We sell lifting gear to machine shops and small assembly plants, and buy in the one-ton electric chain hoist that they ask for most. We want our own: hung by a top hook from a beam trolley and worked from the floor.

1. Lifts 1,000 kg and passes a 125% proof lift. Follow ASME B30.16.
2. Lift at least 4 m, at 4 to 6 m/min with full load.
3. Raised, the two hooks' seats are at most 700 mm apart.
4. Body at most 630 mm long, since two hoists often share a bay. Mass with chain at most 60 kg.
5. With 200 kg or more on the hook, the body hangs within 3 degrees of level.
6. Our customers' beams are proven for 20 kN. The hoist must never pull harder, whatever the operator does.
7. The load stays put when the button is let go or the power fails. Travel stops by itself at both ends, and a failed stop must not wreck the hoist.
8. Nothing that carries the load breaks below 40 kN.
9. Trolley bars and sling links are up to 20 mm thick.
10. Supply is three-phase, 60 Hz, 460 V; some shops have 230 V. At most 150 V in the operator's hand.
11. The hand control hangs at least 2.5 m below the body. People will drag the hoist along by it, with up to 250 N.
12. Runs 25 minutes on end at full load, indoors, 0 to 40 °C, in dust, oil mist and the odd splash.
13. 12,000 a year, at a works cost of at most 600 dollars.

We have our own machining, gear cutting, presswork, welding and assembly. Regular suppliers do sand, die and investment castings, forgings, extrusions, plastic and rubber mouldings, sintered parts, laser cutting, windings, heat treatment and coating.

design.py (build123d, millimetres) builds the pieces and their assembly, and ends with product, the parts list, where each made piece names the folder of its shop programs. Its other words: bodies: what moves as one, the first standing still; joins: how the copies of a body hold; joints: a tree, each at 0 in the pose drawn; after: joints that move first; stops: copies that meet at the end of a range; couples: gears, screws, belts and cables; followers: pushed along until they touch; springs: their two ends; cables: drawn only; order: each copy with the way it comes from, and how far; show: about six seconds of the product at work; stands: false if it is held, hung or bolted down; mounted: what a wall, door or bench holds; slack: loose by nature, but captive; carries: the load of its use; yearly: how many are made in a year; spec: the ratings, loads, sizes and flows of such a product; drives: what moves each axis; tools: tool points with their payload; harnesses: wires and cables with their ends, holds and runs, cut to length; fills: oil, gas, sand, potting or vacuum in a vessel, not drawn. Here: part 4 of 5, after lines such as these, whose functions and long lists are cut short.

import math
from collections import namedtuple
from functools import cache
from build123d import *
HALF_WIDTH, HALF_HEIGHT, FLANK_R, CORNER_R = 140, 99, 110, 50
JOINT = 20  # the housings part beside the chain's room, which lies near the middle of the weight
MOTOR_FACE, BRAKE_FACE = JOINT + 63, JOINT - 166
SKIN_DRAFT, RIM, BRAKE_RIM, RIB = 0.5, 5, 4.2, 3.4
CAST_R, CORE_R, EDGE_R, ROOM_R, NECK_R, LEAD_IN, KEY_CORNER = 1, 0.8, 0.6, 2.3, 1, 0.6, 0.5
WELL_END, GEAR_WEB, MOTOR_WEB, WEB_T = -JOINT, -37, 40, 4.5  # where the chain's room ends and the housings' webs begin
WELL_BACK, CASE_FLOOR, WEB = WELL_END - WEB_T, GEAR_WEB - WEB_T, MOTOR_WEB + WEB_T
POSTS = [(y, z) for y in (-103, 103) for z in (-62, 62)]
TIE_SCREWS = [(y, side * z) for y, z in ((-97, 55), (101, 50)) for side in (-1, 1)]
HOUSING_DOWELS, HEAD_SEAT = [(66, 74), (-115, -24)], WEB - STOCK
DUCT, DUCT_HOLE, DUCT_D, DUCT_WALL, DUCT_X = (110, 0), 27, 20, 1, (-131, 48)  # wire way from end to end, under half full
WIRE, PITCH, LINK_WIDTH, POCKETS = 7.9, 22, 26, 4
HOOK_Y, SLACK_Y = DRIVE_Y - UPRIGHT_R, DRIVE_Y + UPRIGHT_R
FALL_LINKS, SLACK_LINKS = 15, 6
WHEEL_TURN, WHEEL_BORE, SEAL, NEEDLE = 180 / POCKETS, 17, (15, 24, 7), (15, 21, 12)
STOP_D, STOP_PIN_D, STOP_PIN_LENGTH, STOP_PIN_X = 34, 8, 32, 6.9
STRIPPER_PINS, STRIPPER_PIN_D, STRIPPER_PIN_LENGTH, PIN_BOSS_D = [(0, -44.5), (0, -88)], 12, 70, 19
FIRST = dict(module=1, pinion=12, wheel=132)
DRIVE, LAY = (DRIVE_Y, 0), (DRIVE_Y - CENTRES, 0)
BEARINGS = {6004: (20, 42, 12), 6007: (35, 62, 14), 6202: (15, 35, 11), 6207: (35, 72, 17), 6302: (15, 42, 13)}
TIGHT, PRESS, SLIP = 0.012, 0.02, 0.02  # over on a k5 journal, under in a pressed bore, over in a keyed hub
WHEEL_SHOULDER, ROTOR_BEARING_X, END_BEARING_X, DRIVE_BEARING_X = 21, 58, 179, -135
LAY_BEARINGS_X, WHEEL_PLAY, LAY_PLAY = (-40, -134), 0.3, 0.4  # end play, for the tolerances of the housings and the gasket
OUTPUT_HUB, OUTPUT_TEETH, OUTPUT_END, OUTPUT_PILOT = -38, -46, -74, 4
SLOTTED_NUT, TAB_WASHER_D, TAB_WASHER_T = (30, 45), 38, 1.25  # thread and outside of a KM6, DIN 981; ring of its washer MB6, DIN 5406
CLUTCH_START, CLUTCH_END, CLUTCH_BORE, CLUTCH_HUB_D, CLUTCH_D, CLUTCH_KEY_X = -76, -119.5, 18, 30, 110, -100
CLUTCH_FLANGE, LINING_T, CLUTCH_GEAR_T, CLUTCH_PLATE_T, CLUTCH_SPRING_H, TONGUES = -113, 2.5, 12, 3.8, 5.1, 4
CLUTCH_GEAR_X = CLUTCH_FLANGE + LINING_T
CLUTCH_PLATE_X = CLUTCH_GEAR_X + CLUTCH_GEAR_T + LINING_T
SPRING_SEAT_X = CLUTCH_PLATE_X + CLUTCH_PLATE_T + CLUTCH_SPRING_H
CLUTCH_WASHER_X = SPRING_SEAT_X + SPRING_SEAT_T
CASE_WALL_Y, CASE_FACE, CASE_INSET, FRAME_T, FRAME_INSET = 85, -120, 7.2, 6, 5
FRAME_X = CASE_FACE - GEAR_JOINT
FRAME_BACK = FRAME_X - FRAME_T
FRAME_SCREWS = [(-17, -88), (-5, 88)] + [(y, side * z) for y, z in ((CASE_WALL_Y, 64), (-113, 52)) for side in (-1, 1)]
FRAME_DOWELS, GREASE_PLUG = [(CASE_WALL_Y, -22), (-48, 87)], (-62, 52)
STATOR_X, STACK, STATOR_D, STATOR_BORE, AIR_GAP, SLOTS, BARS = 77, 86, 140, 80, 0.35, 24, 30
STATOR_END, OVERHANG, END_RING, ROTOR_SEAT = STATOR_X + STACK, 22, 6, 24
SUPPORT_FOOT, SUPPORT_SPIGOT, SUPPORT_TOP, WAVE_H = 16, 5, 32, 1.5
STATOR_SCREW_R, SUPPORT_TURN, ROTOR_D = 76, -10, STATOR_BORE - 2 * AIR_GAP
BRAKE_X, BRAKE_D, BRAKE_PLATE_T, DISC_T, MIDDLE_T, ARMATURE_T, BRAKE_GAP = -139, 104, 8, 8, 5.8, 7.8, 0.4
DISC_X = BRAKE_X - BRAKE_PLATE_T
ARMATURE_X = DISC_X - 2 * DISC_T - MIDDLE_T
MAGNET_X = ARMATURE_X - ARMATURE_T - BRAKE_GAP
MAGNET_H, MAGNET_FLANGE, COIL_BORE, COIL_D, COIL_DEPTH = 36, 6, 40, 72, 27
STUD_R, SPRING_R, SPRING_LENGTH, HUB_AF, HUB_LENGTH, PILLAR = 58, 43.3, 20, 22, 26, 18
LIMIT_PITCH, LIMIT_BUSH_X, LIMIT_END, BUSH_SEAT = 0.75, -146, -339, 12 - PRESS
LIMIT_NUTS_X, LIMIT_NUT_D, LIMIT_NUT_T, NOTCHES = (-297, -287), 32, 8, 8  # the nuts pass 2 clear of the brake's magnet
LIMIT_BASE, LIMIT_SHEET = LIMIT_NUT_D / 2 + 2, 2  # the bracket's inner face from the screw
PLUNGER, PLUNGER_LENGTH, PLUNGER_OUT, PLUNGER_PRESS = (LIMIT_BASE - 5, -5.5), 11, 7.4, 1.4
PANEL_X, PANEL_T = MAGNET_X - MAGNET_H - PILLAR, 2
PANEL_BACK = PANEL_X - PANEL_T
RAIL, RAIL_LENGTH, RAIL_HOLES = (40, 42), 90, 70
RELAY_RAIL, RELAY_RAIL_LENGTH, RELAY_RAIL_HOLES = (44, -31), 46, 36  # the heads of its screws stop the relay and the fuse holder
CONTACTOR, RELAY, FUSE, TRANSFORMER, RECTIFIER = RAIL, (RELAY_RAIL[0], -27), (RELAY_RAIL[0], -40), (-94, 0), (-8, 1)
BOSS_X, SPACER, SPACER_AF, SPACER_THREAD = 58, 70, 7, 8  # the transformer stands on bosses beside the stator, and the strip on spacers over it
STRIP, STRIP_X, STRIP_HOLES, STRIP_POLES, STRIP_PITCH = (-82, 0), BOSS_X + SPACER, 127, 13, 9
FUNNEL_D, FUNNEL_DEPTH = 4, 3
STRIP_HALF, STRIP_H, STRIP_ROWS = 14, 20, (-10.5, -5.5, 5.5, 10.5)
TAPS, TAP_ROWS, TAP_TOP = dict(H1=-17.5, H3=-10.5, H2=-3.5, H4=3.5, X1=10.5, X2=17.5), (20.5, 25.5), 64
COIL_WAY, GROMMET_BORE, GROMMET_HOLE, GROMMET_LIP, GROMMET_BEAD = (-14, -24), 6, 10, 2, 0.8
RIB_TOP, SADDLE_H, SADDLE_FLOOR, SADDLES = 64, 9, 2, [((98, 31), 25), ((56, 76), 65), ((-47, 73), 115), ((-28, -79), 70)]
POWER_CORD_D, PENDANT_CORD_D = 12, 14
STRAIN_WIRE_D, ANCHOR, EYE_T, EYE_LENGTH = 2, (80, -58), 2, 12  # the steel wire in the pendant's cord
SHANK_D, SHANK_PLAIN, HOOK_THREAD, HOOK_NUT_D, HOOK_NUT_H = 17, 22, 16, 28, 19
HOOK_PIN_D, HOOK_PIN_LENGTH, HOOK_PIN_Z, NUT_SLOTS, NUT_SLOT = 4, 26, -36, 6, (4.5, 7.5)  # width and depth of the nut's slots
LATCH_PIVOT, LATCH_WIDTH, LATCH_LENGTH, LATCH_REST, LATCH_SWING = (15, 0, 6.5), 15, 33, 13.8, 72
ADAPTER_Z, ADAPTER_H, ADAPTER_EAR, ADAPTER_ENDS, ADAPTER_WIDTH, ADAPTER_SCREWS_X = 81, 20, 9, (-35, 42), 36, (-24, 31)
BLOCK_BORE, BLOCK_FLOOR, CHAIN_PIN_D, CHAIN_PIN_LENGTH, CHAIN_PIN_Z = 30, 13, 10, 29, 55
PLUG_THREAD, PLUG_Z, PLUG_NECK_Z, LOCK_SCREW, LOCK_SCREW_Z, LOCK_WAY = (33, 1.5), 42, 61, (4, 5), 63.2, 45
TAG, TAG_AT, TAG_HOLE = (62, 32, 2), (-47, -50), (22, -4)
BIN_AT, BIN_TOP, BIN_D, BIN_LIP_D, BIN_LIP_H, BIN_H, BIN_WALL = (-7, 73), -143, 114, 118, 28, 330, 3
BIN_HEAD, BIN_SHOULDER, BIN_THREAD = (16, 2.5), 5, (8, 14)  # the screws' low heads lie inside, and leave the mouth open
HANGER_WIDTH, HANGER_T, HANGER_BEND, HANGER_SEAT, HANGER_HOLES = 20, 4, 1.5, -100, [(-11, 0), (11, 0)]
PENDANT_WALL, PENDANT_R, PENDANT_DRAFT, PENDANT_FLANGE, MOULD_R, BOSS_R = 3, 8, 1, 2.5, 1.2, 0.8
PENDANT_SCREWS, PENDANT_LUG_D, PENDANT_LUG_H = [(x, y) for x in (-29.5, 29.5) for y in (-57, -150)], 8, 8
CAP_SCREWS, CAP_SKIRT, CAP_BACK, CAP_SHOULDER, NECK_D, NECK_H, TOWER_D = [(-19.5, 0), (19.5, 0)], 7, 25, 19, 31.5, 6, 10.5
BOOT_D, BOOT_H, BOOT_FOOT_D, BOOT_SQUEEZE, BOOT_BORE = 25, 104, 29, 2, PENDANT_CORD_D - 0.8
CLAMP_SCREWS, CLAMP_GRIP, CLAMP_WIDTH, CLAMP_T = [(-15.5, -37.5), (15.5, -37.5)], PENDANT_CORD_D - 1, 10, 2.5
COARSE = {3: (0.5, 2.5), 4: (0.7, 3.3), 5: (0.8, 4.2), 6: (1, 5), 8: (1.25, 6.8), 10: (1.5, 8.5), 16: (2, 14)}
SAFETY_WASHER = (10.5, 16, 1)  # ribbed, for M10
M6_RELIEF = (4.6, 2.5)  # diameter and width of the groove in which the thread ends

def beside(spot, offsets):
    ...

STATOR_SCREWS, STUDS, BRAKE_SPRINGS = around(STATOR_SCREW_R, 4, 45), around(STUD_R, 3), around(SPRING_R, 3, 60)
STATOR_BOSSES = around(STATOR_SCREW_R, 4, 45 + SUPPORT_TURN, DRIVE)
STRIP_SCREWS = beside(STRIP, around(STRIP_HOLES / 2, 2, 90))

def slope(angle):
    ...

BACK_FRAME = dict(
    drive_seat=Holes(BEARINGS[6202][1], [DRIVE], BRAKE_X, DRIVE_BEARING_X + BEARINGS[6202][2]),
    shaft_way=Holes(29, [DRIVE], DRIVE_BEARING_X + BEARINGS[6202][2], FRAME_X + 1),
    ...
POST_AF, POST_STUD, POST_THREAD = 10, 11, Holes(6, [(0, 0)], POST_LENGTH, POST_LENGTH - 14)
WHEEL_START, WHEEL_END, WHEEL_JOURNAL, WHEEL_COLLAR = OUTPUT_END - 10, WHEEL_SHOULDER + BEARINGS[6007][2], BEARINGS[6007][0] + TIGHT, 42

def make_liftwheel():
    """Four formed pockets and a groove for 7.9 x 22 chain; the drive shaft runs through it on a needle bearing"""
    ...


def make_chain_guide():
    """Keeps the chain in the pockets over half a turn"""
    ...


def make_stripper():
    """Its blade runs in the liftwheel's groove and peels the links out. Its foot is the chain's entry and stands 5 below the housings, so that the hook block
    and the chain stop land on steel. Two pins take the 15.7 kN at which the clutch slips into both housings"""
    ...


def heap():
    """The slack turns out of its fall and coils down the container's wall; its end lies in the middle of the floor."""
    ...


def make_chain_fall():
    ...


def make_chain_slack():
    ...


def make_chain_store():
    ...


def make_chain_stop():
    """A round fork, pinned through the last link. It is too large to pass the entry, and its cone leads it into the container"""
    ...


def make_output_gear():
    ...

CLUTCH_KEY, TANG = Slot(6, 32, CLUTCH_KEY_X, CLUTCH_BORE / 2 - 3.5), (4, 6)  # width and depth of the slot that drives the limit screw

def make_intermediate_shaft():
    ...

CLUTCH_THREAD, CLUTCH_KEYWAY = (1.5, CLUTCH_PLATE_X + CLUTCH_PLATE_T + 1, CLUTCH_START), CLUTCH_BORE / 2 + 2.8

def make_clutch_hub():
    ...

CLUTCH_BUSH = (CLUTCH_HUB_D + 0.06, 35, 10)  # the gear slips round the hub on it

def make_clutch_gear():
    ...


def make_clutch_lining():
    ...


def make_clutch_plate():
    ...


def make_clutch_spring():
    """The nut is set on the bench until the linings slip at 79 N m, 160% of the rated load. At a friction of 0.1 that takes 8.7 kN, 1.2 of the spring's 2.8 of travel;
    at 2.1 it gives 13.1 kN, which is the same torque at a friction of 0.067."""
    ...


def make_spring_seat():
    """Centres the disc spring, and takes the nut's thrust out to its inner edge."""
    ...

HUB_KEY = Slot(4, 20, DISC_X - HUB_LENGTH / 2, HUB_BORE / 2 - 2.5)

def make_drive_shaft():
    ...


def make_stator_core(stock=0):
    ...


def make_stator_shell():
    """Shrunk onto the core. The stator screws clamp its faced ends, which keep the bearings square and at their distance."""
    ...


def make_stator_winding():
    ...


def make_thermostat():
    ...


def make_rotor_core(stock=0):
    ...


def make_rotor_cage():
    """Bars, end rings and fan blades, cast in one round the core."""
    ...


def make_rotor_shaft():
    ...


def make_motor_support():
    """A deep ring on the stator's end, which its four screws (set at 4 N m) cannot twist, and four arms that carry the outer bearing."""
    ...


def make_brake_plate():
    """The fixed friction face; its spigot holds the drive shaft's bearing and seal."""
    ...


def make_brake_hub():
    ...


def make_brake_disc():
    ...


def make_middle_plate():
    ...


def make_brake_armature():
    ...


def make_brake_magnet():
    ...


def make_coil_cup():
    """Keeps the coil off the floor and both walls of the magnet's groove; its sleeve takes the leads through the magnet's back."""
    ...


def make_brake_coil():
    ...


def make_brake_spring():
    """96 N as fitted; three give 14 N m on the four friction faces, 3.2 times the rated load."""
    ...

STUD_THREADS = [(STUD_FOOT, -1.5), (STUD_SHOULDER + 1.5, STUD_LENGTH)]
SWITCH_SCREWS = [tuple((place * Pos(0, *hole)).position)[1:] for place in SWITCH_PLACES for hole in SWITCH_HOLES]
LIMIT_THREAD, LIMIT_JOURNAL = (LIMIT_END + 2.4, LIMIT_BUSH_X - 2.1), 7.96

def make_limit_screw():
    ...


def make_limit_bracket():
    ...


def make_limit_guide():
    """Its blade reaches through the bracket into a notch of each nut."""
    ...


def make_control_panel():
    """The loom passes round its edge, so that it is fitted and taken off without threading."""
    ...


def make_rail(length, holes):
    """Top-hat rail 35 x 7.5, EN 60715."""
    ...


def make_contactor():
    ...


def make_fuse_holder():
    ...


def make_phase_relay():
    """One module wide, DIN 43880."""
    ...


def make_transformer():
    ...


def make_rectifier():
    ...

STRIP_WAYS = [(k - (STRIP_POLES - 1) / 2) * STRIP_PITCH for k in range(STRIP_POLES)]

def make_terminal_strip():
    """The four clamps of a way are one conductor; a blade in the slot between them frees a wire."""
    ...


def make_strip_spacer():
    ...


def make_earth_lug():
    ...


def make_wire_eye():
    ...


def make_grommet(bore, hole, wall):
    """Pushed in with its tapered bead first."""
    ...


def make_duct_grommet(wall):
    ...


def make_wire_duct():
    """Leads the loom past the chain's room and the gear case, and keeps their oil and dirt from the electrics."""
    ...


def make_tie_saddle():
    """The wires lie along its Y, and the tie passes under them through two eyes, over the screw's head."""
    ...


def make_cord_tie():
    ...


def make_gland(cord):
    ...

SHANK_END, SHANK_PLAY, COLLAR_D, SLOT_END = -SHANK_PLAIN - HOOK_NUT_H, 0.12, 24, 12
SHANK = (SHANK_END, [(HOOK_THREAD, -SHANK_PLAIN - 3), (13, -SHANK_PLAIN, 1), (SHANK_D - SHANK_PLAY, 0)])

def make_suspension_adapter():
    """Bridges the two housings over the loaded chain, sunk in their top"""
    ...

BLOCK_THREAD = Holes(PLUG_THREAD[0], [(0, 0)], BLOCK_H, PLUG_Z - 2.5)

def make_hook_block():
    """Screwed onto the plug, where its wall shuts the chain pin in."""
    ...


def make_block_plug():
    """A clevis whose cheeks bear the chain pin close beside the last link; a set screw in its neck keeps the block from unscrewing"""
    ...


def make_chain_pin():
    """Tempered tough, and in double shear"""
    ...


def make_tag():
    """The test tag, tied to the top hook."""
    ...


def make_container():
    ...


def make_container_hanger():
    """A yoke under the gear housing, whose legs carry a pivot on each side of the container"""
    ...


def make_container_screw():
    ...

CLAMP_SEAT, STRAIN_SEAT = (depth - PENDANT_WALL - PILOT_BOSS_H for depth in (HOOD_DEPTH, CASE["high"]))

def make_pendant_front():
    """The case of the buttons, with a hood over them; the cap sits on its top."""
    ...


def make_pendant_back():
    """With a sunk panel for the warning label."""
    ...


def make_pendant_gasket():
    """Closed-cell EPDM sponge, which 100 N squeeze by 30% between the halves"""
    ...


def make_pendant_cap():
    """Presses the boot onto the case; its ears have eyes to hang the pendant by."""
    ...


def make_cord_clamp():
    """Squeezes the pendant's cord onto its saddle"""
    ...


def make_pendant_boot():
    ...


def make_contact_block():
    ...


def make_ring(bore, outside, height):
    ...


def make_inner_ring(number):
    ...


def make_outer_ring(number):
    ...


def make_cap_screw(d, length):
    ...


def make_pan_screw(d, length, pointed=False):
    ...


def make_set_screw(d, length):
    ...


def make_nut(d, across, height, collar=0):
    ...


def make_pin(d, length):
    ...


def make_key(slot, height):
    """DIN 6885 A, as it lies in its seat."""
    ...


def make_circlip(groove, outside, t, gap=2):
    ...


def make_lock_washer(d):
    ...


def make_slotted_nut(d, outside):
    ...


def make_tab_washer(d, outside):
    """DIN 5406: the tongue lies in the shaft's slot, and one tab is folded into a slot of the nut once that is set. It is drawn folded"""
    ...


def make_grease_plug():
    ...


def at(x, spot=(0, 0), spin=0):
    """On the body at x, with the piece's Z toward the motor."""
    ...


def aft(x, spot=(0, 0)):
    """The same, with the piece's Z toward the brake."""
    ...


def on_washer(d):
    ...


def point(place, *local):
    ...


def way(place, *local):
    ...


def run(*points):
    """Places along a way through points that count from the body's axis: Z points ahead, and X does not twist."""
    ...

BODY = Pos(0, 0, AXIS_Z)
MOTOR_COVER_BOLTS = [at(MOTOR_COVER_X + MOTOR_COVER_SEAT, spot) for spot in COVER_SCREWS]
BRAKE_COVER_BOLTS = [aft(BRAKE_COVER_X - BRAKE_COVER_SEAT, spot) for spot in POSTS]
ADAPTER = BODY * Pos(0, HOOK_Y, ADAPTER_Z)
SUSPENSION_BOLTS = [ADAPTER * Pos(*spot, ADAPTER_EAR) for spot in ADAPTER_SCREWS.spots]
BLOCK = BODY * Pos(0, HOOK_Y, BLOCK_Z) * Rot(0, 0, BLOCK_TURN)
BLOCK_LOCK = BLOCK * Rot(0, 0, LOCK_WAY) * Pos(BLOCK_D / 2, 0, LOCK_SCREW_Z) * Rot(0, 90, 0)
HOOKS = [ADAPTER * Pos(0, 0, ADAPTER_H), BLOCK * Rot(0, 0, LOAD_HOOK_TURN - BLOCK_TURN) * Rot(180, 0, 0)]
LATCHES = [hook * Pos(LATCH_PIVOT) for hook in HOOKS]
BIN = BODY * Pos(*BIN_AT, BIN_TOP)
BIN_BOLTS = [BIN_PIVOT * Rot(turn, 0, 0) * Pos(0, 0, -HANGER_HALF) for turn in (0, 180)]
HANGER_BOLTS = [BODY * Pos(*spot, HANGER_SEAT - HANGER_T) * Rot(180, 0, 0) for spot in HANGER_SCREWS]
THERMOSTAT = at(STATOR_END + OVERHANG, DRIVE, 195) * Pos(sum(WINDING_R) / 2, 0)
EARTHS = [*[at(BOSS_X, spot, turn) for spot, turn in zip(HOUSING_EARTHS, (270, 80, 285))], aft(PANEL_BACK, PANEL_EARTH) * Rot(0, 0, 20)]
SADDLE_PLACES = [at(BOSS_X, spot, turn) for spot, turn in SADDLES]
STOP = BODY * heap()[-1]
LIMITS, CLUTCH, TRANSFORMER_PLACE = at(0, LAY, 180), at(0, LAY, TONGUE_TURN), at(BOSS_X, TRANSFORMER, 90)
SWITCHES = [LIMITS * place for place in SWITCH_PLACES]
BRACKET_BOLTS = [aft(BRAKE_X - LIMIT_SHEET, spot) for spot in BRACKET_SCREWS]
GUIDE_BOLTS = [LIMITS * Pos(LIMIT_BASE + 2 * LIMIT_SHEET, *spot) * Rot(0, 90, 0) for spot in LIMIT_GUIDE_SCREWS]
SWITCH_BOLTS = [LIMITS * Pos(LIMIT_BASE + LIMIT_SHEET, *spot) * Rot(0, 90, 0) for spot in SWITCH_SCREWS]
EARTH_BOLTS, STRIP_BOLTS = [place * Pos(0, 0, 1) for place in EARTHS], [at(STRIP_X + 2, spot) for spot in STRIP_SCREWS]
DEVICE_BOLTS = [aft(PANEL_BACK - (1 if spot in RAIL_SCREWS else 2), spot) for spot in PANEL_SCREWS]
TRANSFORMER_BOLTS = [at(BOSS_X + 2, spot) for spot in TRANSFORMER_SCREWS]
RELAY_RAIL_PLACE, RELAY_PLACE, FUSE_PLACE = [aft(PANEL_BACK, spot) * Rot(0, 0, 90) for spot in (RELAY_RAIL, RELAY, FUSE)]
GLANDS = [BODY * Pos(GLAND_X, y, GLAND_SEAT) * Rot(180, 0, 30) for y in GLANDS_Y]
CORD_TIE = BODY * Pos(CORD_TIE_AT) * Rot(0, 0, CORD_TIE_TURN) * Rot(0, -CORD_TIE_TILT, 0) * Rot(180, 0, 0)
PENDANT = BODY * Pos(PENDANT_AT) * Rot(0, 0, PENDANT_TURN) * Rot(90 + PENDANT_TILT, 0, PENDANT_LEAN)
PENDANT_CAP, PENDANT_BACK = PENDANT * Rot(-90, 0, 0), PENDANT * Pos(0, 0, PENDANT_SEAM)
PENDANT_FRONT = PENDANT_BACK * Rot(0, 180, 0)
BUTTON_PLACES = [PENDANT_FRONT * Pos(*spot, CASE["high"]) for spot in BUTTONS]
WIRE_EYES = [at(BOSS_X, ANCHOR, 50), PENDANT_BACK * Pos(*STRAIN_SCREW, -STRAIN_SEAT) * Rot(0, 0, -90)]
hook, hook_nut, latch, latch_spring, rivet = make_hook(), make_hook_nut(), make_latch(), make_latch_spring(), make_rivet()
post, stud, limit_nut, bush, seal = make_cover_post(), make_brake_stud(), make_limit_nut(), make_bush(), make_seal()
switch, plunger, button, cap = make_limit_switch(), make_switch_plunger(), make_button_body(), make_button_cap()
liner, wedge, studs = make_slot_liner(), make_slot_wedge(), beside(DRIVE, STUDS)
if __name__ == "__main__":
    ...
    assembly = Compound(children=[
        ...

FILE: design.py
        *[at(CASE_FACE - 6, spot) * make_pin(8, 16) for spot in FRAME_DOWELS],  # Frame dowel
        *[at(HEAD_SEAT, spot) * make_lock_washer(8) for spot in TIE_SCREWS],  # Housing washer
        *[at(HEAD_SEAT, spot) * on_washer(8) * make_cap_screw(8, 45) for spot in TIE_SCREWS],  # Housing screw
        *[aft(FRAME_BACK, spot) * make_lock_washer(6) for spot in FRAME_SCREWS],  # Frame washer
        *[aft(FRAME_BACK, spot) * on_washer(6) * make_cap_screw(6, 40) for spot in FRAME_SCREWS],  # Frame screw
        aft(BRAKE_X, GREASE_PLUG) * make_ring(10.2, 13.5, 1),  # Plug ring-1
        aft(BRAKE_X - 1, GREASE_PLUG) * make_grease_plug(),  # Grease plug-1
        *[aft(BRAKE_X, spot) * post for spot in POSTS],  # Cover post
        *[place * make_lock_washer(6) for place in MOTOR_COVER_BOLTS + BRAKE_COVER_BOLTS],  # Cover washer
        *[place * on_washer(6) * make_cap_screw(6, 120) for place in MOTOR_COVER_BOLTS],  # Motor cover screw
        *[place * on_washer(6) * make_cap_screw(6, 16) for place in BRAKE_COVER_BOLTS],  # Brake cover screw
        at(0, DRIVE) * make_liftwheel(),  # Liftwheel-1
        at(WHEEL_SHOULDER, DRIVE) * make_inner_ring(6007),  # Wheel bearing inner-1
        at(WHEEL_SHOULDER, DRIVE) * make_outer_ring(6007),  # Wheel bearing outer-1
        at(OUTPUT_HUB, DRIVE) * make_inner_ring(6207),  # Output bearing inner-1
        at(OUTPUT_HUB, DRIVE) * make_outer_ring(6207),  # Output bearing outer-1
        at(0, DRIVE) * make_chain_guide(),  # Chain guide-1
        at(0, DRIVE) * make_stripper(),  # Stripper-1
        *[at(-STRIPPER_PIN_LENGTH / 2, spot) * make_pin(STRIPPER_PIN_D, STRIPPER_PIN_LENGTH) for spot in beside(DRIVE, STRIPPER_PINS)],  # Stripper pin
        BODY * Pos(0, HOOK_Y, 0) * make_chain_fall(),  # Chain fall-1
        BODY * make_chain_slack(),  # Chain slack-1
        BODY * make_chain_store(),  # Chain store-1
        STOP * make_chain_stop(),  # Chain stop-1
        STOP * Pos(STOP_PIN_X, 0, -STOP_PIN_LENGTH / 2) * Rot(0, 0, 180) * make_circlip(5, STOP_PIN_D + 2 * PRESS, STOP_PIN_LENGTH, 0.3),  # Stop pin-1
        at(0, DRIVE) * make_output_gear(),  # Output gear-1
        at(OUTPUT_END, DRIVE, WHEEL_TURN) * Rot(0, 180, 0) * make_tab_washer(*SLOTTED_NUT),  # Tab washer-1
        at(OUTPUT_END - TAB_WASHER_T, DRIVE, WHEEL_TURN) * Rot(0, 180, 0) * make_slotted_nut(*SLOTTED_NUT),  # Wheel nut-1
        at(0, LAY) * make_intermediate_shaft(),  # Intermediate shaft-1
        *[at(x, LAY) * make_inner_ring(6302) for x in LAY_BEARINGS_X],  # Intermediate bearing inner
        *[at(x, LAY) * make_outer_ring(6302) for x in LAY_BEARINGS_X],  # Intermediate bearing outer
        aft(CLUTCH_END, LAY) * make_ring(15.1, 21, 1.5),  # Support ring-1
        at(0, LAY) * make_key(CLUTCH_KEY, 6),  # Clutch key-1
        at(0, LAY) * make_clutch_hub(),  # Clutch hub-1
        *[at(x, LAY) * make_clutch_lining() for x in (CLUTCH_FLANGE, CLUTCH_PLATE_X - LINING_T)],  # Clutch lining
        at(CLUTCH_GEAR_X, LAY, 180 / FIRST["wheel"]) * make_clutch_gear(),  # Clutch gear-1
        at(CLUTCH_GEAR_X + (CLUTCH_GEAR_T - CLUTCH_BUSH[2]) / 2, LAY) * make_ring(*CLUTCH_BUSH),  # Clutch bush-1
        CLUTCH * Pos(0, 0, CLUTCH_PLATE_X) * make_clutch_plate(),  # Clutch plate-1
        at(CLUTCH_PLATE_X + CLUTCH_PLATE_T, LAY) * make_clutch_spring(),  # Clutch spring-1
        at(SPRING_SEAT_X, LAY) * make_spring_seat(),  # Spring seat-1
        CLUTCH * Pos(0, 0, CLUTCH_WASHER_X) * make_tab_washer(*SLOTTED_NUT),  # Clutch washer-1
        CLUTCH * Pos(0, 0, CLUTCH_WASHER_X + TAB_WASHER_T) * make_slotted_nut(*SLOTTED_NUT),  # Clutch nut-1
        at(0, DRIVE) * make_drive_shaft(),  # Drive shaft-1
        at(WHEEL_START + LEAD_IN, DRIVE) * make_ring(NEEDLE[0] + 0.04, *NEEDLE[1:]),  # Needle bearing-1
        at(DRIVE_BEARING_X, DRIVE) * make_inner_ring(6202),  # Shaft bearing inner-1
        at(DRIVE_BEARING_X, DRIVE) * make_outer_ring(6202),  # Shaft bearing outer-1
        *[at(DRIVE_BEARING_X + x, DRIVE) * make_circlip(14.3, 19, 1) for x in (BEARINGS[6202][2], -1)],  # Shaft circlip
        aft(WHEEL_SHOULDER + BEARINGS[6007][2], DRIVE) * seal,  # Shaft seal-1
        at(BRAKE_X - 6, DRIVE) * seal,  # Shaft seal-2
        at(STATOR_X, DRIVE) * make_stator_core(),  # Stator core-1
        at(MOTOR_FACE, DRIVE) * make_stator_shell(),  # Stator shell-1
        at(STATOR_X, DRIVE) * make_stator_winding(),  # Stator winding-1
        *[at(STATOR_X, DRIVE, 360 * k / SLOTS) * liner for k in range(SLOTS)],  # Slot liner
        *[at(STATOR_X, DRIVE, 360 * k / SLOTS) * wedge for k in range(SLOTS)],  # Slot wedge
        THERMOSTAT * make_thermostat(),  # Thermostat-1
        at(STATOR_X, DRIVE) * make_rotor_core(),  # Rotor core-1
        at(STATOR_X, DRIVE) * make_rotor_cage(),  # Rotor cage-1
        at(0, DRIVE) * make_rotor_shaft(),  # Rotor shaft-1
        at(ROTOR_BEARING_X, DRIVE) * make_inner_ring(6004),  # Rotor bearing inner-1
        at(ROTOR_BEARING_X, DRIVE) * make_outer_ring(6004),  # Rotor bearing outer-1
        at(END_BEARING_X, DRIVE) * make_inner_ring(6202),  # Shaft bearing inner-2
        at(END_BEARING_X, DRIVE) * make_outer_ring(6202),  # Shaft bearing outer-2
        at(STATOR_END, DRIVE, SUPPORT_TURN) * make_motor_support(),  # Motor support-1
        at(END_BEARING_X + BEARINGS[6202][2], DRIVE) * make_ring(28, 34.5, WAVE_H),  # Wave washer-1
        *[at(STATOR_END + SUPPORT_FOOT, spot) * make_lock_washer(5) for spot in STATOR_BOSSES],  # Stator washer
        *[at(STATOR_END + SUPPORT_FOOT, spot) * on_washer(5) * make_cap_screw(5, 110) for spot in STATOR_BOSSES],  # Stator screw
        at(BRAKE_X, DRIVE) * make_brake_plate(),  # Brake plate-1
        at(DISC_X, DRIVE) * make_brake_hub(),  # Brake hub-1
        at(0, DRIVE) * make_key(HUB_KEY, 4),  # Hub key-1
        aft(DISC_X - HUB_LENGTH, DRIVE) * make_circlip(11.5, 16, 1),  # Hub circlip-1
        *[at(x, DRIVE) * make_brake_disc() for x in (DISC_X, ARMATURE_X + DISC_T)],  # Brake disc
        at(DISC_X - DISC_T, DRIVE) * make_middle_plate(),  # Middle plate-1
        at(ARMATURE_X, DRIVE) * make_brake_armature(),  # Brake armature-1
        at(MAGNET_X, DRIVE) * make_brake_magnet(),  # Brake magnet-1
        at(MAGNET_X - COIL_DEPTH, DRIVE) * make_coil_cup(),  # Coil cup-1
        at(MAGNET_X - COIL_DEPTH, DRIVE) * make_brake_coil(),  # Brake coil-1
        *[aft(MAGNET_X + BRAKE_GAP, spot) * make_brake_spring() for spot in beside(DRIVE, BRAKE_SPRINGS)],  # Brake spring
        *[aft(DISC_X, spot) * stud for spot in studs],  # Brake stud
        *[at(MAGNET_X - MAGNET_H + MAGNET_FLANGE, spot, 30) * make_nut(6, 10, 5.2) for spot in studs],  # Gap nut
        *[at(PANEL_X, spot) * make_nut(6, 10, PILLAR) for spot in studs],  # Pillar nut
        LIMITS * make_limit_screw(),  # Limit screw-1
        *[at(x, LAY) * limit_nut for x in LIMIT_NUTS_X],  # Limit nut
        LIMITS * make_limit_bracket(),  # Limit bracket-1
        LIMITS * make_limit_guide(),  # Limit guide-1
        aft(LIMIT_BUSH_X, LAY) * bush,  # Limit bush-1
        at(LIMIT_END, LAY) * bush,  # Limit bush-2
        *[place * make_lock_washer(6) for place in BRACKET_BOLTS],  # Bracket washer
        *[place * on_washer(6) * make_cap_screw(6, 12) for place in BRACKET_BOLTS],  # Bracket screw
        *[place * make_lock_washer(4) for place in GUIDE_BOLTS],  # Guide washer
        *[place * on_washer(4) * make_pan_screw(4, 8) for place in GUIDE_BOLTS],  # Guide screw
        *[place * switch for place in SWITCHES],  # Limit switch
        SWITCHES[0] * Pos(0, 0, PLUNGER_OUT - PLUNGER_PRESS) * plunger,  # Switch plunger-1
        SWITCHES[1] * Pos(0, 0, PLUNGER_OUT) * plunger,  # Switch plunger-2
        *[place * make_lock_washer(3) for place in SWITCH_BOLTS],  # Switch washer
        *[place * on_washer(3) * make_pan_screw(3, 16) for place in SWITCH_BOLTS],  # Switch screw
        *[LIMITS * Pos(LIMIT_BASE - 10, *spot) * Rot(0, -90, 0) * make_nut(3, 5.5, 2.4) for spot in SWITCH_SCREWS],  # Switch nut
        at(PANEL_X) * make_control_panel(),  # Control panel-1
        *[aft(PANEL_BACK, spot) * make_lock_washer(6) for spot in studs],  # Panel washer
        *[aft(PANEL_BACK, spot) * on_washer(6) * make_pan_screw(6, 10) for spot in studs],  # Panel screw
        aft(PANEL_X, COIL_WAY) * make_grommet(GROMMET_BORE, GROMMET_HOLE, PANEL_T),  # Grommet-1
        *[at(x, DUCT) * make_duct_grommet(WEB_T) for x in (CASE_FLOOR, MOTOR_WEB)],  # Web grommet
        aft(FRAME_X, DUCT) * make_duct_grommet(FRAME_T),  # Frame grommet-1
        at(0, DUCT) * make_wire_duct(),  # Wire duct-1
        *[place * make_tie_saddle() for place in SADDLE_PLACES],  # Tie saddle
        *[place * Pos(0, 0, SADDLE_FLOOR) * make_pan_screw(4, 10) for place in SADDLE_PLACES],  # Saddle screw
        aft(PANEL_BACK, RAIL) * make_rail(RAIL_LENGTH, RAIL_HOLES),  # Rail-1
        RELAY_RAIL_PLACE * make_rail(RELAY_RAIL_LENGTH, RELAY_RAIL_HOLES),  # Relay rail-1
        RELAY_PLACE * make_phase_relay(),  # Phase relay-1
        aft(PANEL_BACK, CONTACTOR) * make_contactor(),  # Contactor-1
        FUSE_PLACE * make_fuse_holder(),  # Fuse holder-1
        TRANSFORMER_PLACE * make_transformer(),  # Transformer-1
        *[place * make_lock_washer(4) for place in TRANSFORMER_BOLTS],  # Transformer washer
        *[place * on_washer(4) * make_pan_screw(4, 12) for place in TRANSFORMER_BOLTS],  # Transformer screw
        aft(PANEL_BACK, RECTIFIER) * make_rectifier(),  # Rectifier-1
        *[at(BOSS_X, spot) * make_strip_spacer() for spot in STRIP_SCREWS],  # Strip spacer
        at(STRIP_X, STRIP) * make_terminal_strip(),  # Terminal strip-1
        *[place * make_earth_lug() for place in EARTHS],  # Earth lug
        *[place * make_lock_washer(4) for place in EARTH_BOLTS],  # Earth washer
        *[place * on_washer(4) * make_pan_screw(4, 10) for place in EARTH_BOLTS],  # Earth screw
        *[place * make_lock_washer(4) for place in STRIP_BOLTS],  # Strip washer
        *[place * on_washer(4) * make_pan_screw(4, 10) for place in STRIP_BOLTS],  # Strip screw
        *[place * make_lock_washer(4) for place in DEVICE_BOLTS],  # Device washer
        *[place * on_washer(4) * make_pan_screw(4, 8) for place in DEVICE_BOLTS],  # Device screw
        GLANDS[0] * make_gland(POWER_CORD_D),  # Power gland-1
        GLANDS[1] * make_gland(PENDANT_CORD_D),  # Pendant gland-1
        CORD_TIE * make_cord_tie(),  # Cord tie-1
        ADAPTER * make_suspension_adapter(),  # Suspension adapter-1
        *[place * make_ring(*SAFETY_WASHER) for place in SUSPENSION_BOLTS],  # Suspension washer
        *[place * Pos(0, 0, SAFETY_WASHER[2]) * make_cap_screw(10, 30) for place in SUSPENSION_BOLTS],  # Suspension screw
        HOOKS[0] * Pos(0, 0, -SHANK_PLAIN) * make_ring(SHANK_D + 0.2, HOOK_NUT_D, SHANK_PLAIN - ADAPTER_H),  # Thrust washer-1
        *[place * hook for place in HOOKS],  # Hook
        *[place * Pos(0, 0, -SHANK_PLAIN) * hook_nut for place in HOOKS],  # Hook nut
        *[place * Pos(0, HOOK_PIN_LENGTH / 2, HOOK_PIN_Z) * Rot(90, 0, 0) * make_circlip(2.4, HOOK_PIN_D + 2 * PRESS, HOOK_PIN_LENGTH, 0.3) for place in HOOKS],  # Nut pin
        *[place * Rot(0, LATCH_REST, 0) * latch for place in LATCHES],  # Latch
        *[place * latch_spring for place in LATCHES],  # Latch spring
        *[place * Pos(0, -LATCH_WIDTH / 2, 0) * Rot(90, 0, 0) * rivet for place in LATCHES],  # Latch rivet
        BODY * Pos(*TAG_AT, HALF_HEIGHT + (TAG_AT[0] - JOINT) * slope(SKIN_DRAFT)) * Rot(0, -SKIN_DRAFT, 0) * make_tag(),  # Tag-1
        BLOCK * make_hook_block(),  # Hook block-1
        BLOCK * make_block_plug(),  # Block plug-1
        BLOCK * Pos(-CHAIN_PIN_LENGTH / 2, 0, CHAIN_PIN_Z) * Rot(0, 90, 0) * make_chain_pin(),  # Chain pin-1
        BLOCK_LOCK * make_set_screw(*LOCK_SCREW),  # Block screw-1
        BLOCK * Pos(0, 0, BLOCK_FLOOR) * make_ring(SHANK_D + 1, BLOCK_BORE, 6.2),  # Thrust bearing seat-1
        BLOCK * Pos(0, 0, BLOCK_FLOOR + 6.2) * make_ring(SHANK_D, BLOCK_BORE - 0.4, 2.8),  # Thrust bearing race-1
        BIN * make_container(),  # Container-1
        BODY * Pos(*BIN_AT, HANGER_SEAT) * make_container_hanger(),  # Container hanger-1
        *[place * make_lock_washer(6) for place in HANGER_BOLTS],  # Hanger washer
        *[place * on_washer(6) * make_cap_screw(6, 16) for place in HANGER_BOLTS],  # Hanger screw
        *[place * make_container_screw() for place in BIN_BOLTS],  # Container screw
        *[place * Pos(0, 0, -HANGER_T) * Rot(180, 0, 0) * make_nut(8, 13, 6.8, 2.4) for place in BIN_BOLTS],  # Container nut
        PENDANT_FRONT * make_pendant_front(),  # Pendant front-1
        PENDANT_BACK * make_pendant_back(),  # Pendant back-1
        PENDANT_BACK * make_pendant_gasket(),  # Pendant gasket-1
        *[PENDANT_FRONT * Pos(*spot, PENDANT_LUG_H) * make_pan_screw(3.5, 16, True) for spot in PENDANT_SCREWS],  # Pendant screw
        PENDANT_CAP * make_pendant_cap(),  # Pendant cap-1
        PENDANT_CAP * make_pendant_boot(),  # Pendant boot-1
        *[PENDANT_CAP * Pos(spot) * make_pan_screw(3.5, 25, True) for spot in CAP_SCREWS],  # Pendant cap screw
        PENDANT * Pos(0, CLAMP_SCREWS[0][1]) * make_cord_clamp(),  # Cord clamp-1
        *[PENDANT_BACK * Pos(*spot, CLAMP_T - CLAMP_SEAT) * make_pan_screw(3.5, 9.5, True) for spot in CLAMP_SCREWS],  # Clamp screw
        *[place * make_wire_eye() for place in WIRE_EYES],  # Wire eye
        WIRE_EYES[0] * Pos(0, 0, EYE_T) * make_lock_washer(4),  # Anchor washer-1
        WIRE_EYES[0] * Pos(0, 0, EYE_T) * on_washer(4) * make_pan_screw(4, 10),  # Anchor screw-1
        WIRE_EYES[1] * Pos(0, 0, EYE_T) * make_pan_screw(3.5, 9.5, True),  # Strain screw-1
        *[place * button for place in BUTTON_PLACES],  # Button body
        *[place * make_contact_block() for place in BUTTON_PLACES],  # Contact block
        *[place * cap for place in BUTTON_PLACES],  # Button cap
    ])


# The product

RED, ORANGE, BLACK, DARK, ZINC = "#d0300e paint", "#f85a1e plastic", "black rubber", "#333333 paint", "zinc steel"
A380, GEAR_STEEL, ALLOY, C45, MILD, SHEET = "aluminium A380", "case-hardening steel 16MnCr5", "alloy steel 42CrMo4", "steel C45", "mild steel S235", "steel DC01"
FREE_CUTTING, HEADING, CORE_STEEL = "free-cutting steel 11SMnPb30", "cold-heading steel C10C", "electrical steel M400-50A"

MADE = {
    "Gear housing": (A380, RED), "Motor housing": (A380, RED), "Motor cover": (A380, RED), "Brake cover": (A380, RED),
    "Back frame": (A380, "aluminium"), "Motor support": (A380, "aluminium"), "Cover post": (FREE_CUTTING, ZINC),
    "Motor gasket": ("rubber NBR", BLACK), "Brake gasket": ("rubber NBR", BLACK),
    "Gear gasket": ("rubber NBR", BLACK),  # NBR-bonded fibre sheet, which bears the frame screws' full preload
    "Liftwheel": (GEAR_STEEL, "steel"), "Chain guide": (ALLOY, "blackened steel"), "Stripper": (ALLOY, "blackened steel"), "Chain stop": (C45, ZINC),
    "Output gear": (GEAR_STEEL, "steel"), "Intermediate shaft": (GEAR_STEEL, "steel"), "Drive shaft": (GEAR_STEEL, "steel"), "Clutch gear": (GEAR_STEEL, "steel"),
    "Clutch hub": (C45, "steel"), "Clutch plate": (C45, "steel"), "Spring seat": (ALLOY, "steel"),
    "Clutch lining": ("bakelite", "#5a4632 plastic"), "Brake disc": ("bakelite", "#5a4632 plastic"),  # phenolic friction compound
    "Stator core": (CORE_STEEL, "steel"), "Stator winding": ("copper winding", "copper"), "Rotor core": (CORE_STEEL, "steel"), "Rotor shaft": (C45, "steel"),
    "Rotor cage": (A380, "aluminium"),
    "Brake plate": (C45, "steel"), "Middle plate": (C45, "steel"), "Brake hub": ("sintered steel", "steel"), "Brake armature": (MILD, ZINC), "Brake magnet": (MILD, ZINC),
    "Brake coil": ("copper winding", "copper"), "Coil cup": ("PBT-GF30 V0", "black plastic"), "Brake spring": ("spring steel", "steel"), "Brake stud": (HEADING, ZINC),
    "Limit screw": (HEADING, "steel"), "Limit nut": ("sintered bronze", "bronze"), "Limit bracket": (SHEET, ZINC), "Limit guide": (SHEET, ZINC), "Control panel": (SHEET, ZINC),
    "Suspension adapter": (ALLOY, DARK), "Hook": (ALLOY, DARK), "Hook nut": (ALLOY, "blackened steel"), "Hook block": (ALLOY, DARK), "Block plug": (ALLOY, DARK),
    "Chain pin": (ALLOY, "blackened steel"),
    "Latch": (SHEET, ZINC), "Latch spring": ("stainless spring steel 301", "stainless steel"), "Tag": ("PP", "#33261f plastic"),
    "Container": ("HDPE", "#2e2e2e plastic"), "Container hanger": ("structural steel S355", DARK),
    "Pendant back": ("PC-ABS V0", ORANGE), "Pendant front": ("PC-ABS V0", ORANGE), "Pendant cap": ("PC-ABS V0", ORANGE),
    "Pendant boot": ("rubber CR", BLACK), "Pendant gasket": ("foam", BLACK), "Cord clamp": ("PA6 V0", "black plastic"),
    "Slot liner": ("polyester film", "white plastic"), "Slot wedge": ("G10 laminate", "#b9b070 plastic"), "Stator shell": (MILD, "blackened steel"),
    "Wire duct": ("PVC", "grey plastic"),
}

# Socket screws are of class 12.9; the ball bearings are sealed on both sides.
STANDARD = {
    "Housing dowel": "ISO2338 8x20", "Frame dowel": "ISO2338 8x16", "Stripper pin": "ISO2338 12x70", "Block screw": "ISO4026 M4x5", "Latch rivet": "RIVET 3x15",
    "Housing screw": "ISO4762 M8x45", "Frame screw": "ISO4762 M6x40", "Motor cover screw": "ISO4762 M6x120", "Brake cover screw": "ISO4762 M6x16",
    "Container nut": "ISO7040 M8", "Stator screw": "ISO4762 M5x110", "Bracket screw": "ISO4762 M6x12", "Suspension screw": "ISO4762 M10x30", "Hanger screw": "ISO4762 M6x16",
    "Guide screw": "ISO7045 M4x8", "Switch screw": "ISO7045 M3x16", "Switch nut": "ISO4032 M3", "Panel screw": "ISO7045 M6x10", "Earth screw": "ISO7045 M4x10", "Strip screw": "ISO7045 M4x10",
    "Device screw": "ISO7045 M4x8", "Transformer screw": "ISO7045 M4x12", "Saddle screw": "ISO7045 M4x10", "Gap nut": "ISO4032 M6",
    "Pendant screw": "TAPPING 3.5x16", "Pendant cap screw": "TAPPING 3.5x25", "Clamp screw": "TAPPING 3.5x9.5", "Strain screw": "TAPPING 3.5x9.5", "Anchor screw": "ISO7045 M4x10",
    **{f"{name} bearing {ring}": f"BEARING {number}" for ring in ("inner", "outer")
       for name, number in (("Wheel", 6007), ("Output", 6207), ("Intermediate", 6302), ("Shaft", 6202), ("Rotor", 6004))},
}

CHAIN, CHAIN_FINISH = "load chain 7.9 x 22, grade T, 5.2 m", "steel"
MICROSWITCH = "limit microswitch 28 x 16 x 10 with 6 mm overtravel plunger, break contact 250 V 15 A, tabs 4.8 x 0.5"
PUSH_BUTTON, THRUST = "push button head 22 mm, spring return, IP65", "thrust ball bearing 51103"
LINK_GRAMS = 31
UNITS = {
    "Chain fall": (CHAIN, "steel", CHAIN_FINISH, FALL_LINKS * LINK_GRAMS),
    "Chain slack": (CHAIN, "steel", CHAIN_FINISH, (POCKETS + 1 + SLACK_LINKS) * LINK_GRAMS),
    "Chain store": (CHAIN, "steel", CHAIN_FINISH, len(heap()) * LINK_GRAMS),
    "Nut pin": ("slotted spring pin ISO 8752 4 x 26", "spring steel", "blackened steel", 1.6),
    "Stop pin": ("slotted spring pin ISO 8752 8 x 32", "spring steel", "blackened steel", 7.5),
    "Needle bearing": ("drawn cup needle bearing HK1512, 15 x 21 x 12", "steel", "steel", 11),
    "Wheel nut": ("slotted nut DIN 981 KM6, M30 x 1.5", "steel", "steel", 45),
    "Tab washer": ("tab washer DIN 5406 MB6", "steel", "steel", 8),
    "Clutch key": ("parallel key DIN 6885 A 6 x 6 x 32", "steel", "steel", 9),
    "Hub key": ("parallel key DIN 6885 A 4 x 4 x 20", "steel", "steel", 2.4),
    "Shaft circlip": ("circlip DIN 471 15 x 1", "spring steel", "blackened steel", 0.7),
    "Hub circlip": ("circlip DIN 471 12 x 1", "spring steel", "blackened steel", 0.5),
    "Container screw": ("low-head socket shoulder screw 10 x 5, M8 x 14", "steel", ZINC, 12),
    "Support ring": ("support ring DIN 988 15 x 21 x 1.5", "steel", "steel", 2),
    "Clutch spring": ("disc spring DIN 2093 B 100 (100 x 51 x 3.5, 6.3 free)", "spring steel", "blackened steel", 160),
    "Clutch bush": ("sintered bronze bush 30 x 35 x 10", "sintered bronze", "bronze", 17),
    "Clutch nut": ("slotted nut DIN 981 KM6, M30 x 1.5", "steel", "steel", 45),
    "Clutch washer": ("tab washer DIN 5406 MB6", "steel", "steel", 8),
    "Shaft seal": ("lip seal DIN 3760 15 x 24 x 7 NBR", "rubber NBR", BLACK, 4),
    **{f"{name} washer": (f"spring lock washer DIN 7980 {d}", "spring steel", "blackened steel", grams) for d, grams, names in (
        (8, 1.1, ["Housing"]), (6, 0.6, ["Frame", "Cover", "Bracket", "Panel", "Hanger"]), (5, 0.5, ["Stator"]),
        (4, 0.2, ["Guide", "Device", "Transformer", "Strip", "Earth", "Anchor"]), (3, 0.1, ["Switch"])) for name in names},
    "Suspension washer": ("ribbed safety washer S10, 10.5 x 16 x 1", "spring steel", "blackened steel", 0.9),
    "Strip spacer": ("hexagon spacer M4 x 70, male and female", "steel", ZINC, 23),
    "Wave washer": ("wave spring washer 28 x 34.5 x 0.4, 3 high when free, 90 N as fitted", "spring steel", "blackened steel", 1),
    "Grease plug": ("screw plug DIN 908 M10 x 1", "steel", ZINC, 7),
    "Plug ring": ("copper ring DIN 7603 A 10 x 13.5", "copper", "copper", 0.5),
    "Thermostat": ("winding thermostat, opens at 130 C, 250 V 2.5 A", "PBT-GF30 V0", "white plastic", 2),
    "Pillar nut": ("coupling nut DIN 6334 M6 x 18", "steel", ZINC, 8),
    "Limit bush": ("flanged sintered bronze bush 8 x 12 x 10", "sintered bronze", "bronze", 5),
    "Thrust washer": ("bronze thrust washer 17 x 28 x 2", "phosphor bronze", "bronze", 7),
    "Thrust bearing seat": (THRUST, "steel", "steel", 16),
    "Thrust bearing race": (THRUST, "steel", "steel", 9),
    "Limit switch": (MICROSWITCH, "PBT-GF30 V0", "black plastic", 7),
    "Switch plunger": (MICROSWITCH, "PBT-GF30 V0", "red plastic", 0.1),
    "Button body": (PUSH_BUTTON, "PA6 V0", "black plastic", 8),
    "Contact block": ("switch contact block 1 NO + 1 NC, 250 V 6 A, twin spring clamps at the back, with collar M22", "PA6 V0", "grey plastic", 28),
    "Button cap": (PUSH_BUTTON, "PA6 V0", "black plastic", 4),
    "Rail": ("DIN rail 35 x 7.5, 90 long", "steel", ZINC, 32),
    "Relay rail": ("DIN rail 35 x 7.5, 46 long", "steel", ZINC, 16),
    "Phase relay": ("phase loss and sequence relay 208 to 480 V, contact 250 V 5 A, for DIN rail", "PA6 V0", "light grey plastic", 75),
    "Contactor": ("reversing contactor 9 A 460 V, coils 115 V, interlocked, two-deck screw clamps, for DIN rail", "PA6 V0", "light grey plastic", 390),
    "Fuse holder": ("fuse terminal with 5 x 20 fuse 0.5 A 250 V, for DIN rail", "PA6 V0", "grey plastic", 20),
    "Transformer": ("control transformer 230/460 V to 115 V 50 VA, with thermal fuse and twin spring clamps", "steel", "dark grey paint", 1150),
    "Rectifier": ("brake rectifier 460 V half wave (230 V bridge) to 205 V DC 1 A, with its own fast DC-side switch-off", "PA6 V0", "black plastic", 30),
    "Terminal strip": ("terminal strip, 13 ways of four spring clamps, AWG 22 to 14, 600 V 20 A", "PA6 V0", "grey plastic", 78),
    "Grommet": ("rubber grommet 6 x 10 for 2 mm sheet", "rubber NBR", BLACK, 0.6),
    "Web grommet": ("rubber grommet 19 x 26.5 for a 4.5 mm wall", "rubber NBR", BLACK, 3.6),
    "Frame grommet": ("rubber grommet 19 x 26.5 for a 6 mm wall", "rubber NBR", BLACK, 4),
    "Cord tie": ("cable tie 200 x 7.6, UV proof", "PA6", "black plastic", 1),
    "Tie saddle": ("screw-on saddle for cable ties to 4.8 wide, M4, heat stabilised to 120 C", "PA6 V0", "black plastic", 1),
    "Earth lug": ("ring terminal M4, AWG 22 to 16 (0.5 to 1.5 mm2)", "copper", "tin", 1),
    "Wire eye": ("swaged eye terminal M4 for 2 mm steel wire rope", "steel", ZINC, 1.5),
    "Power gland": ("cable gland M20 x 1.5 with strain relief, cord 8 to 13", "PA6", "black plastic", 12),
    "Pendant gland": ("cable gland M20 x 1.5 with strain relief, cord 10 to 14", "PA6", "black plastic", 12),
}


def thread(male, d, pitch, start, end, spots=((0, 0),), on=Plane.XY):
    return [{"male": male, "d": d, "pitch": pitch, "from": point(on.location, *spot, start), "to": point(on.location, *spot, end)} for spot in spots]


THREADS = {
    "Back frame": thread(False, 6, 1, BRAKE_X, BACK_FRAME["studs"].end, BACK_FRAME["studs"].spots),
    "Cover post": thread(True, 6, 1, -M6_RELIEF[1], -POST_STUD),
    "Grease plug": thread(True, 10, 1, 0, -8),
    "Container screw": thread(True, BIN_THREAD[0], COARSE[8][0], 0, -BIN_THREAD[1]),
    "Brake stud": thread(True, 6, 1, *STUD_THREADS[0]) + thread(True, 6, 1, *STUD_THREADS[1]),
    "Liftwheel": thread(True, SLOTTED_NUT[0], 1.5, OUTPUT_END, WHEEL_START),
    "Wheel nut": thread(False, SLOTTED_NUT[0], 1.5, 0, 7),
    "Clutch hub": thread(True, CLUTCH_HUB_D, *CLUTCH_THREAD),
    "Clutch nut": thread(False, CLUTCH_HUB_D, 1.5, 0, 7),
    "Pillar nut": thread(False, 6, 1, 0, PILLAR),
    "Limit screw": thread(True, 10, LIMIT_PITCH, *LIMIT_THREAD),
    "Limit nut": thread(False, 10, LIMIT_PITCH, 0, -LIMIT_NUT_T),
    "Hook": thread(True, HOOK_THREAD, 2, SHANK[1][0][1], SHANK_END),
    "Hook nut": thread(False, HOOK_THREAD, 2, 0, -HOOK_NUT_H),
    "Block plug": thread(True, *PLUG_THREAD, PLUG_NECK_Z, PLUG_Z),
    "Hook block": thread(False, *PLUG_THREAD, BLOCK_THREAD.start, BLOCK_THREAD.end),
    "Strip spacer": thread(True, 4, COARSE[4][0], 0, -SPACER_THREAD) + thread(False, 4, COARSE[4][0], SPACER, SPACER - SPACER_THREAD - 2),
    "Button body": thread(True, 22, 1.5, -2, -PENDANT_WALL - 10),
    "Contact block": thread(False, 22, 1.5, -PENDANT_WALL, -PENDANT_WALL - 12),
    "Power gland": thread(True, 20, 1.5, 0, -9),
    "Pendant gland": thread(True, 20, 1.5, 0, -9),
}

pieces = {name: {"folder": name.lower().replace(" ", "_"), "material": material, "finish": finish} for name, (material, finish) in MADE.items()}
pieces |= {name: {"bought": size} for name, size in STANDARD.items()}
pieces |= {name: dict(zip(("bought", "material", "finish", "grams"), unit)) for name, unit in UNITS.items()}
for name, threads in THREADS.items():
    pieces[name]["threads"] = threads
for name in ("Shaft circlip", "Hub circlip"):
    pieces[name]["flexible"] = True


def copies(name, count):
    return [f"{name}-{k + 1}" for k in range(count)]


def firsts(*names):
    return [f"{name}-1" for name in names]


FORE, AFT, UP, DOWN, NEAR, FAR = [1, 0, 0], [-1, 0, 0], [0, 0, 1], [0, 0, -1], [0, -1, 0], [0, 1, 0]
BUTTON_SIDE, PALM_SIDE, BOOT_SIDE = way(PENDANT, 0, 0, -1), way(PENDANT, 0, 0, 1), way(PENDANT, 0, 1, 0)


def put(what, side=None, travel=None, **more):
    return {"put": [what] if isinstance(what, str) else what, **({"from": side, "travel": travel} if side else {}), **more}


def screwed(name, count, side, travel):
    return [put(copies(f"{name} {part}", count), side, travel) for part in ("washer", "screw")]


def group(name, *steps):
    return {"group": name, "steps": list(steps)}


def latched_hook(k):
    place = HOOKS[k - 1]
    return group(f"hook {k}", put(f"Hook-{k}"), put(f"Latch spring-{k}", way(place, 1, 0, 0), 35),
                 put(f"Latch-{k}", path=[way(place, 4, 0, -5), way(place, 0, 0, -14), way(place, 35, 0, 0)]),
                 put(f"Latch rivet-{k}", way(place, 0, -1, 0), 25))


def cable(d, finish, *points):
    return {"d": d, "finish": finish, "through": [["frame", point(place, 0, 0, 0), way(place, 0, 0, 1)] for place in run(*points)]}


def near(place, *local):
    return tuple((BODY.inverse() * place * Pos(*local)).position)


TAG_EYE = (TAG_AT[0] + TAG_HOLE[0], TAG_AT[1] + TAG_HOLE[1], HALF_HEIGHT + 1)
TAG_TIE = [TAG_EYE, (-29, -51, 112), (-27, -45, 122), (-17, -33, 125), (-4, -25, 122), (7, -16, 120), (-4, -3, 119), (-26, -2, 113), (-33, -26, 108), TAG_EYE]
# Each sheath runs on past what grips it
GLAND_GRIP, PAST_GLAND, BOOT_GRIP, PAST_CLAMP = 16, 26, BOOT_H - 5, 10
PENDANT_SHEATH = (0, CLAMP_SCREWS[0][1] - PAST_CLAMP, 0)
EYE_ENDS = [[near(place, -EYE_LENGTH - more, 0, 1.8) for more in (0, 2)] for place in WIRE_EYES]
cables = [
    {"d": WIRE, "finish": CHAIN_FINISH, "through": [["frame", point(BODY, 0, HOOK_Y, 0), DOWN], ["hook block", point(BODY, 0, HOOK_Y, -3 * PITCH), DOWN]]},  # chain paid out
    # The two tails of the steel rope that runs in the pendant's cord and carries the pendant
    cable(STRAIN_WIRE_D, "steel", *EYE_ENDS[0], *[near(GLANDS[1], 0, -4, GLAND_GRIP - PAST_GLAND - more) for more in (2, 0)]),
    cable(STRAIN_WIRE_D, "steel", *EYE_ENDS[1], near(PENDANT * Pos(PENDANT_SHEATH), 0, 2, -3.5)),
    cable(2, "#6f6250 plastic", *TAG_TIE),
]


# Wiring
# Supply: 460 V (or 230 V) three-phase, 2 A (4 A), from the building's disconnect with time-delay fuses of 7 A at most, by the power cord to ways 1 to 3 of the strip TB.
# Earth: alone to its own screw on the motor housing, by the longest core. The control panel and X2 of the transformer are bonded to two more.
# Motor: ways 1 to 3, contactor K1 (up) or K2 (down, whose links swap two phases), ways 8 to 10, leads T1 to T3 of the stator winding.
# For 460 V, as wired, ways 11 to 13 join T4 to T7, T5 to T8 and T6 to T9, and a link joins H2 to H3 on the transformer.
# For 230 V, T7 to T9 go to ways 8 to 10 and T4 to T6 all to way 12, and two links join H1 to H3 and H2 to H4. The wires are sized for this.
# Phase relay: on the contactor's line terminals; its contact closes only while all phases are there, in the right order.
# Brake coil, 205 V DC 25 W: from T1 and T3 at the contactor through the rectifier, so that it lifts only while the motor is fed.
# Control, 115 V: X1, fuse, phase relay, way 4, winding thermostat, way 5, the pressed button's make contact and the other's break contact, way 6 (up) or 7 (down),
# that limit switch, the other contactor's break contact, that contactor's coil, X2. Its wires lie among the motor's, and have the same 600 V insulation.

MOTOR_AMPS, LINE_AMPS, PRIMARY_AMPS, CONTROL_AMPS, BRAKE_AMPS, SENSE_AMPS = 3.6, 4, 0.25, 0.1, 0.12, 0.02
POWER_WIRE, CONTROL_WIRE, MOTOR_LEAD, HOT_LEAD, BUTTON_WIRE = "AWG16 600 V", "AWG18 600 V", "AWG18 silicone 600 V", "AWG20 PTFE 600 V", "AWG18"
PHASES = [("L1", "1", "2", "brown"), ("L2", "3", "4", "orange"), ("L3", "5", "6", "yellow")]  # net, the contactor's line and load terminal, colour
LOOM_D, BRANCH_D = 12, 6


def end(copy, by, place, out, pins, **more):
    """Terminals of a unit, each at its place on it."""
    middle = [sum(values) / len(pins) for values in zip(*pins.values())]
    return {"on": copy, "by": by, "at": point(place, *middle), "out": way(place, *Vector(out).normalized()), "pins": {str(pin): point(place, *spot) for pin, spot in pins.items()}, **more}


def on_strip(row, *ways, **more):
    return end("Terminal strip-1", "ferrule", at(STRIP_X, STRIP), UP, {k: (STRIP_ROWS[row], STRIP_WAYS[k - 1], STRIP_H - FUNNEL_DEPTH) for k in ways}, **more)


def on_transformer(row, *taps):
    return end("Transformer-1", "ferrule", TRANSFORMER_PLACE, UP, {tap: (TAPS[tap], TAP_ROWS[row], TAP_TOP - FUNNEL_DEPTH) for tap in taps})
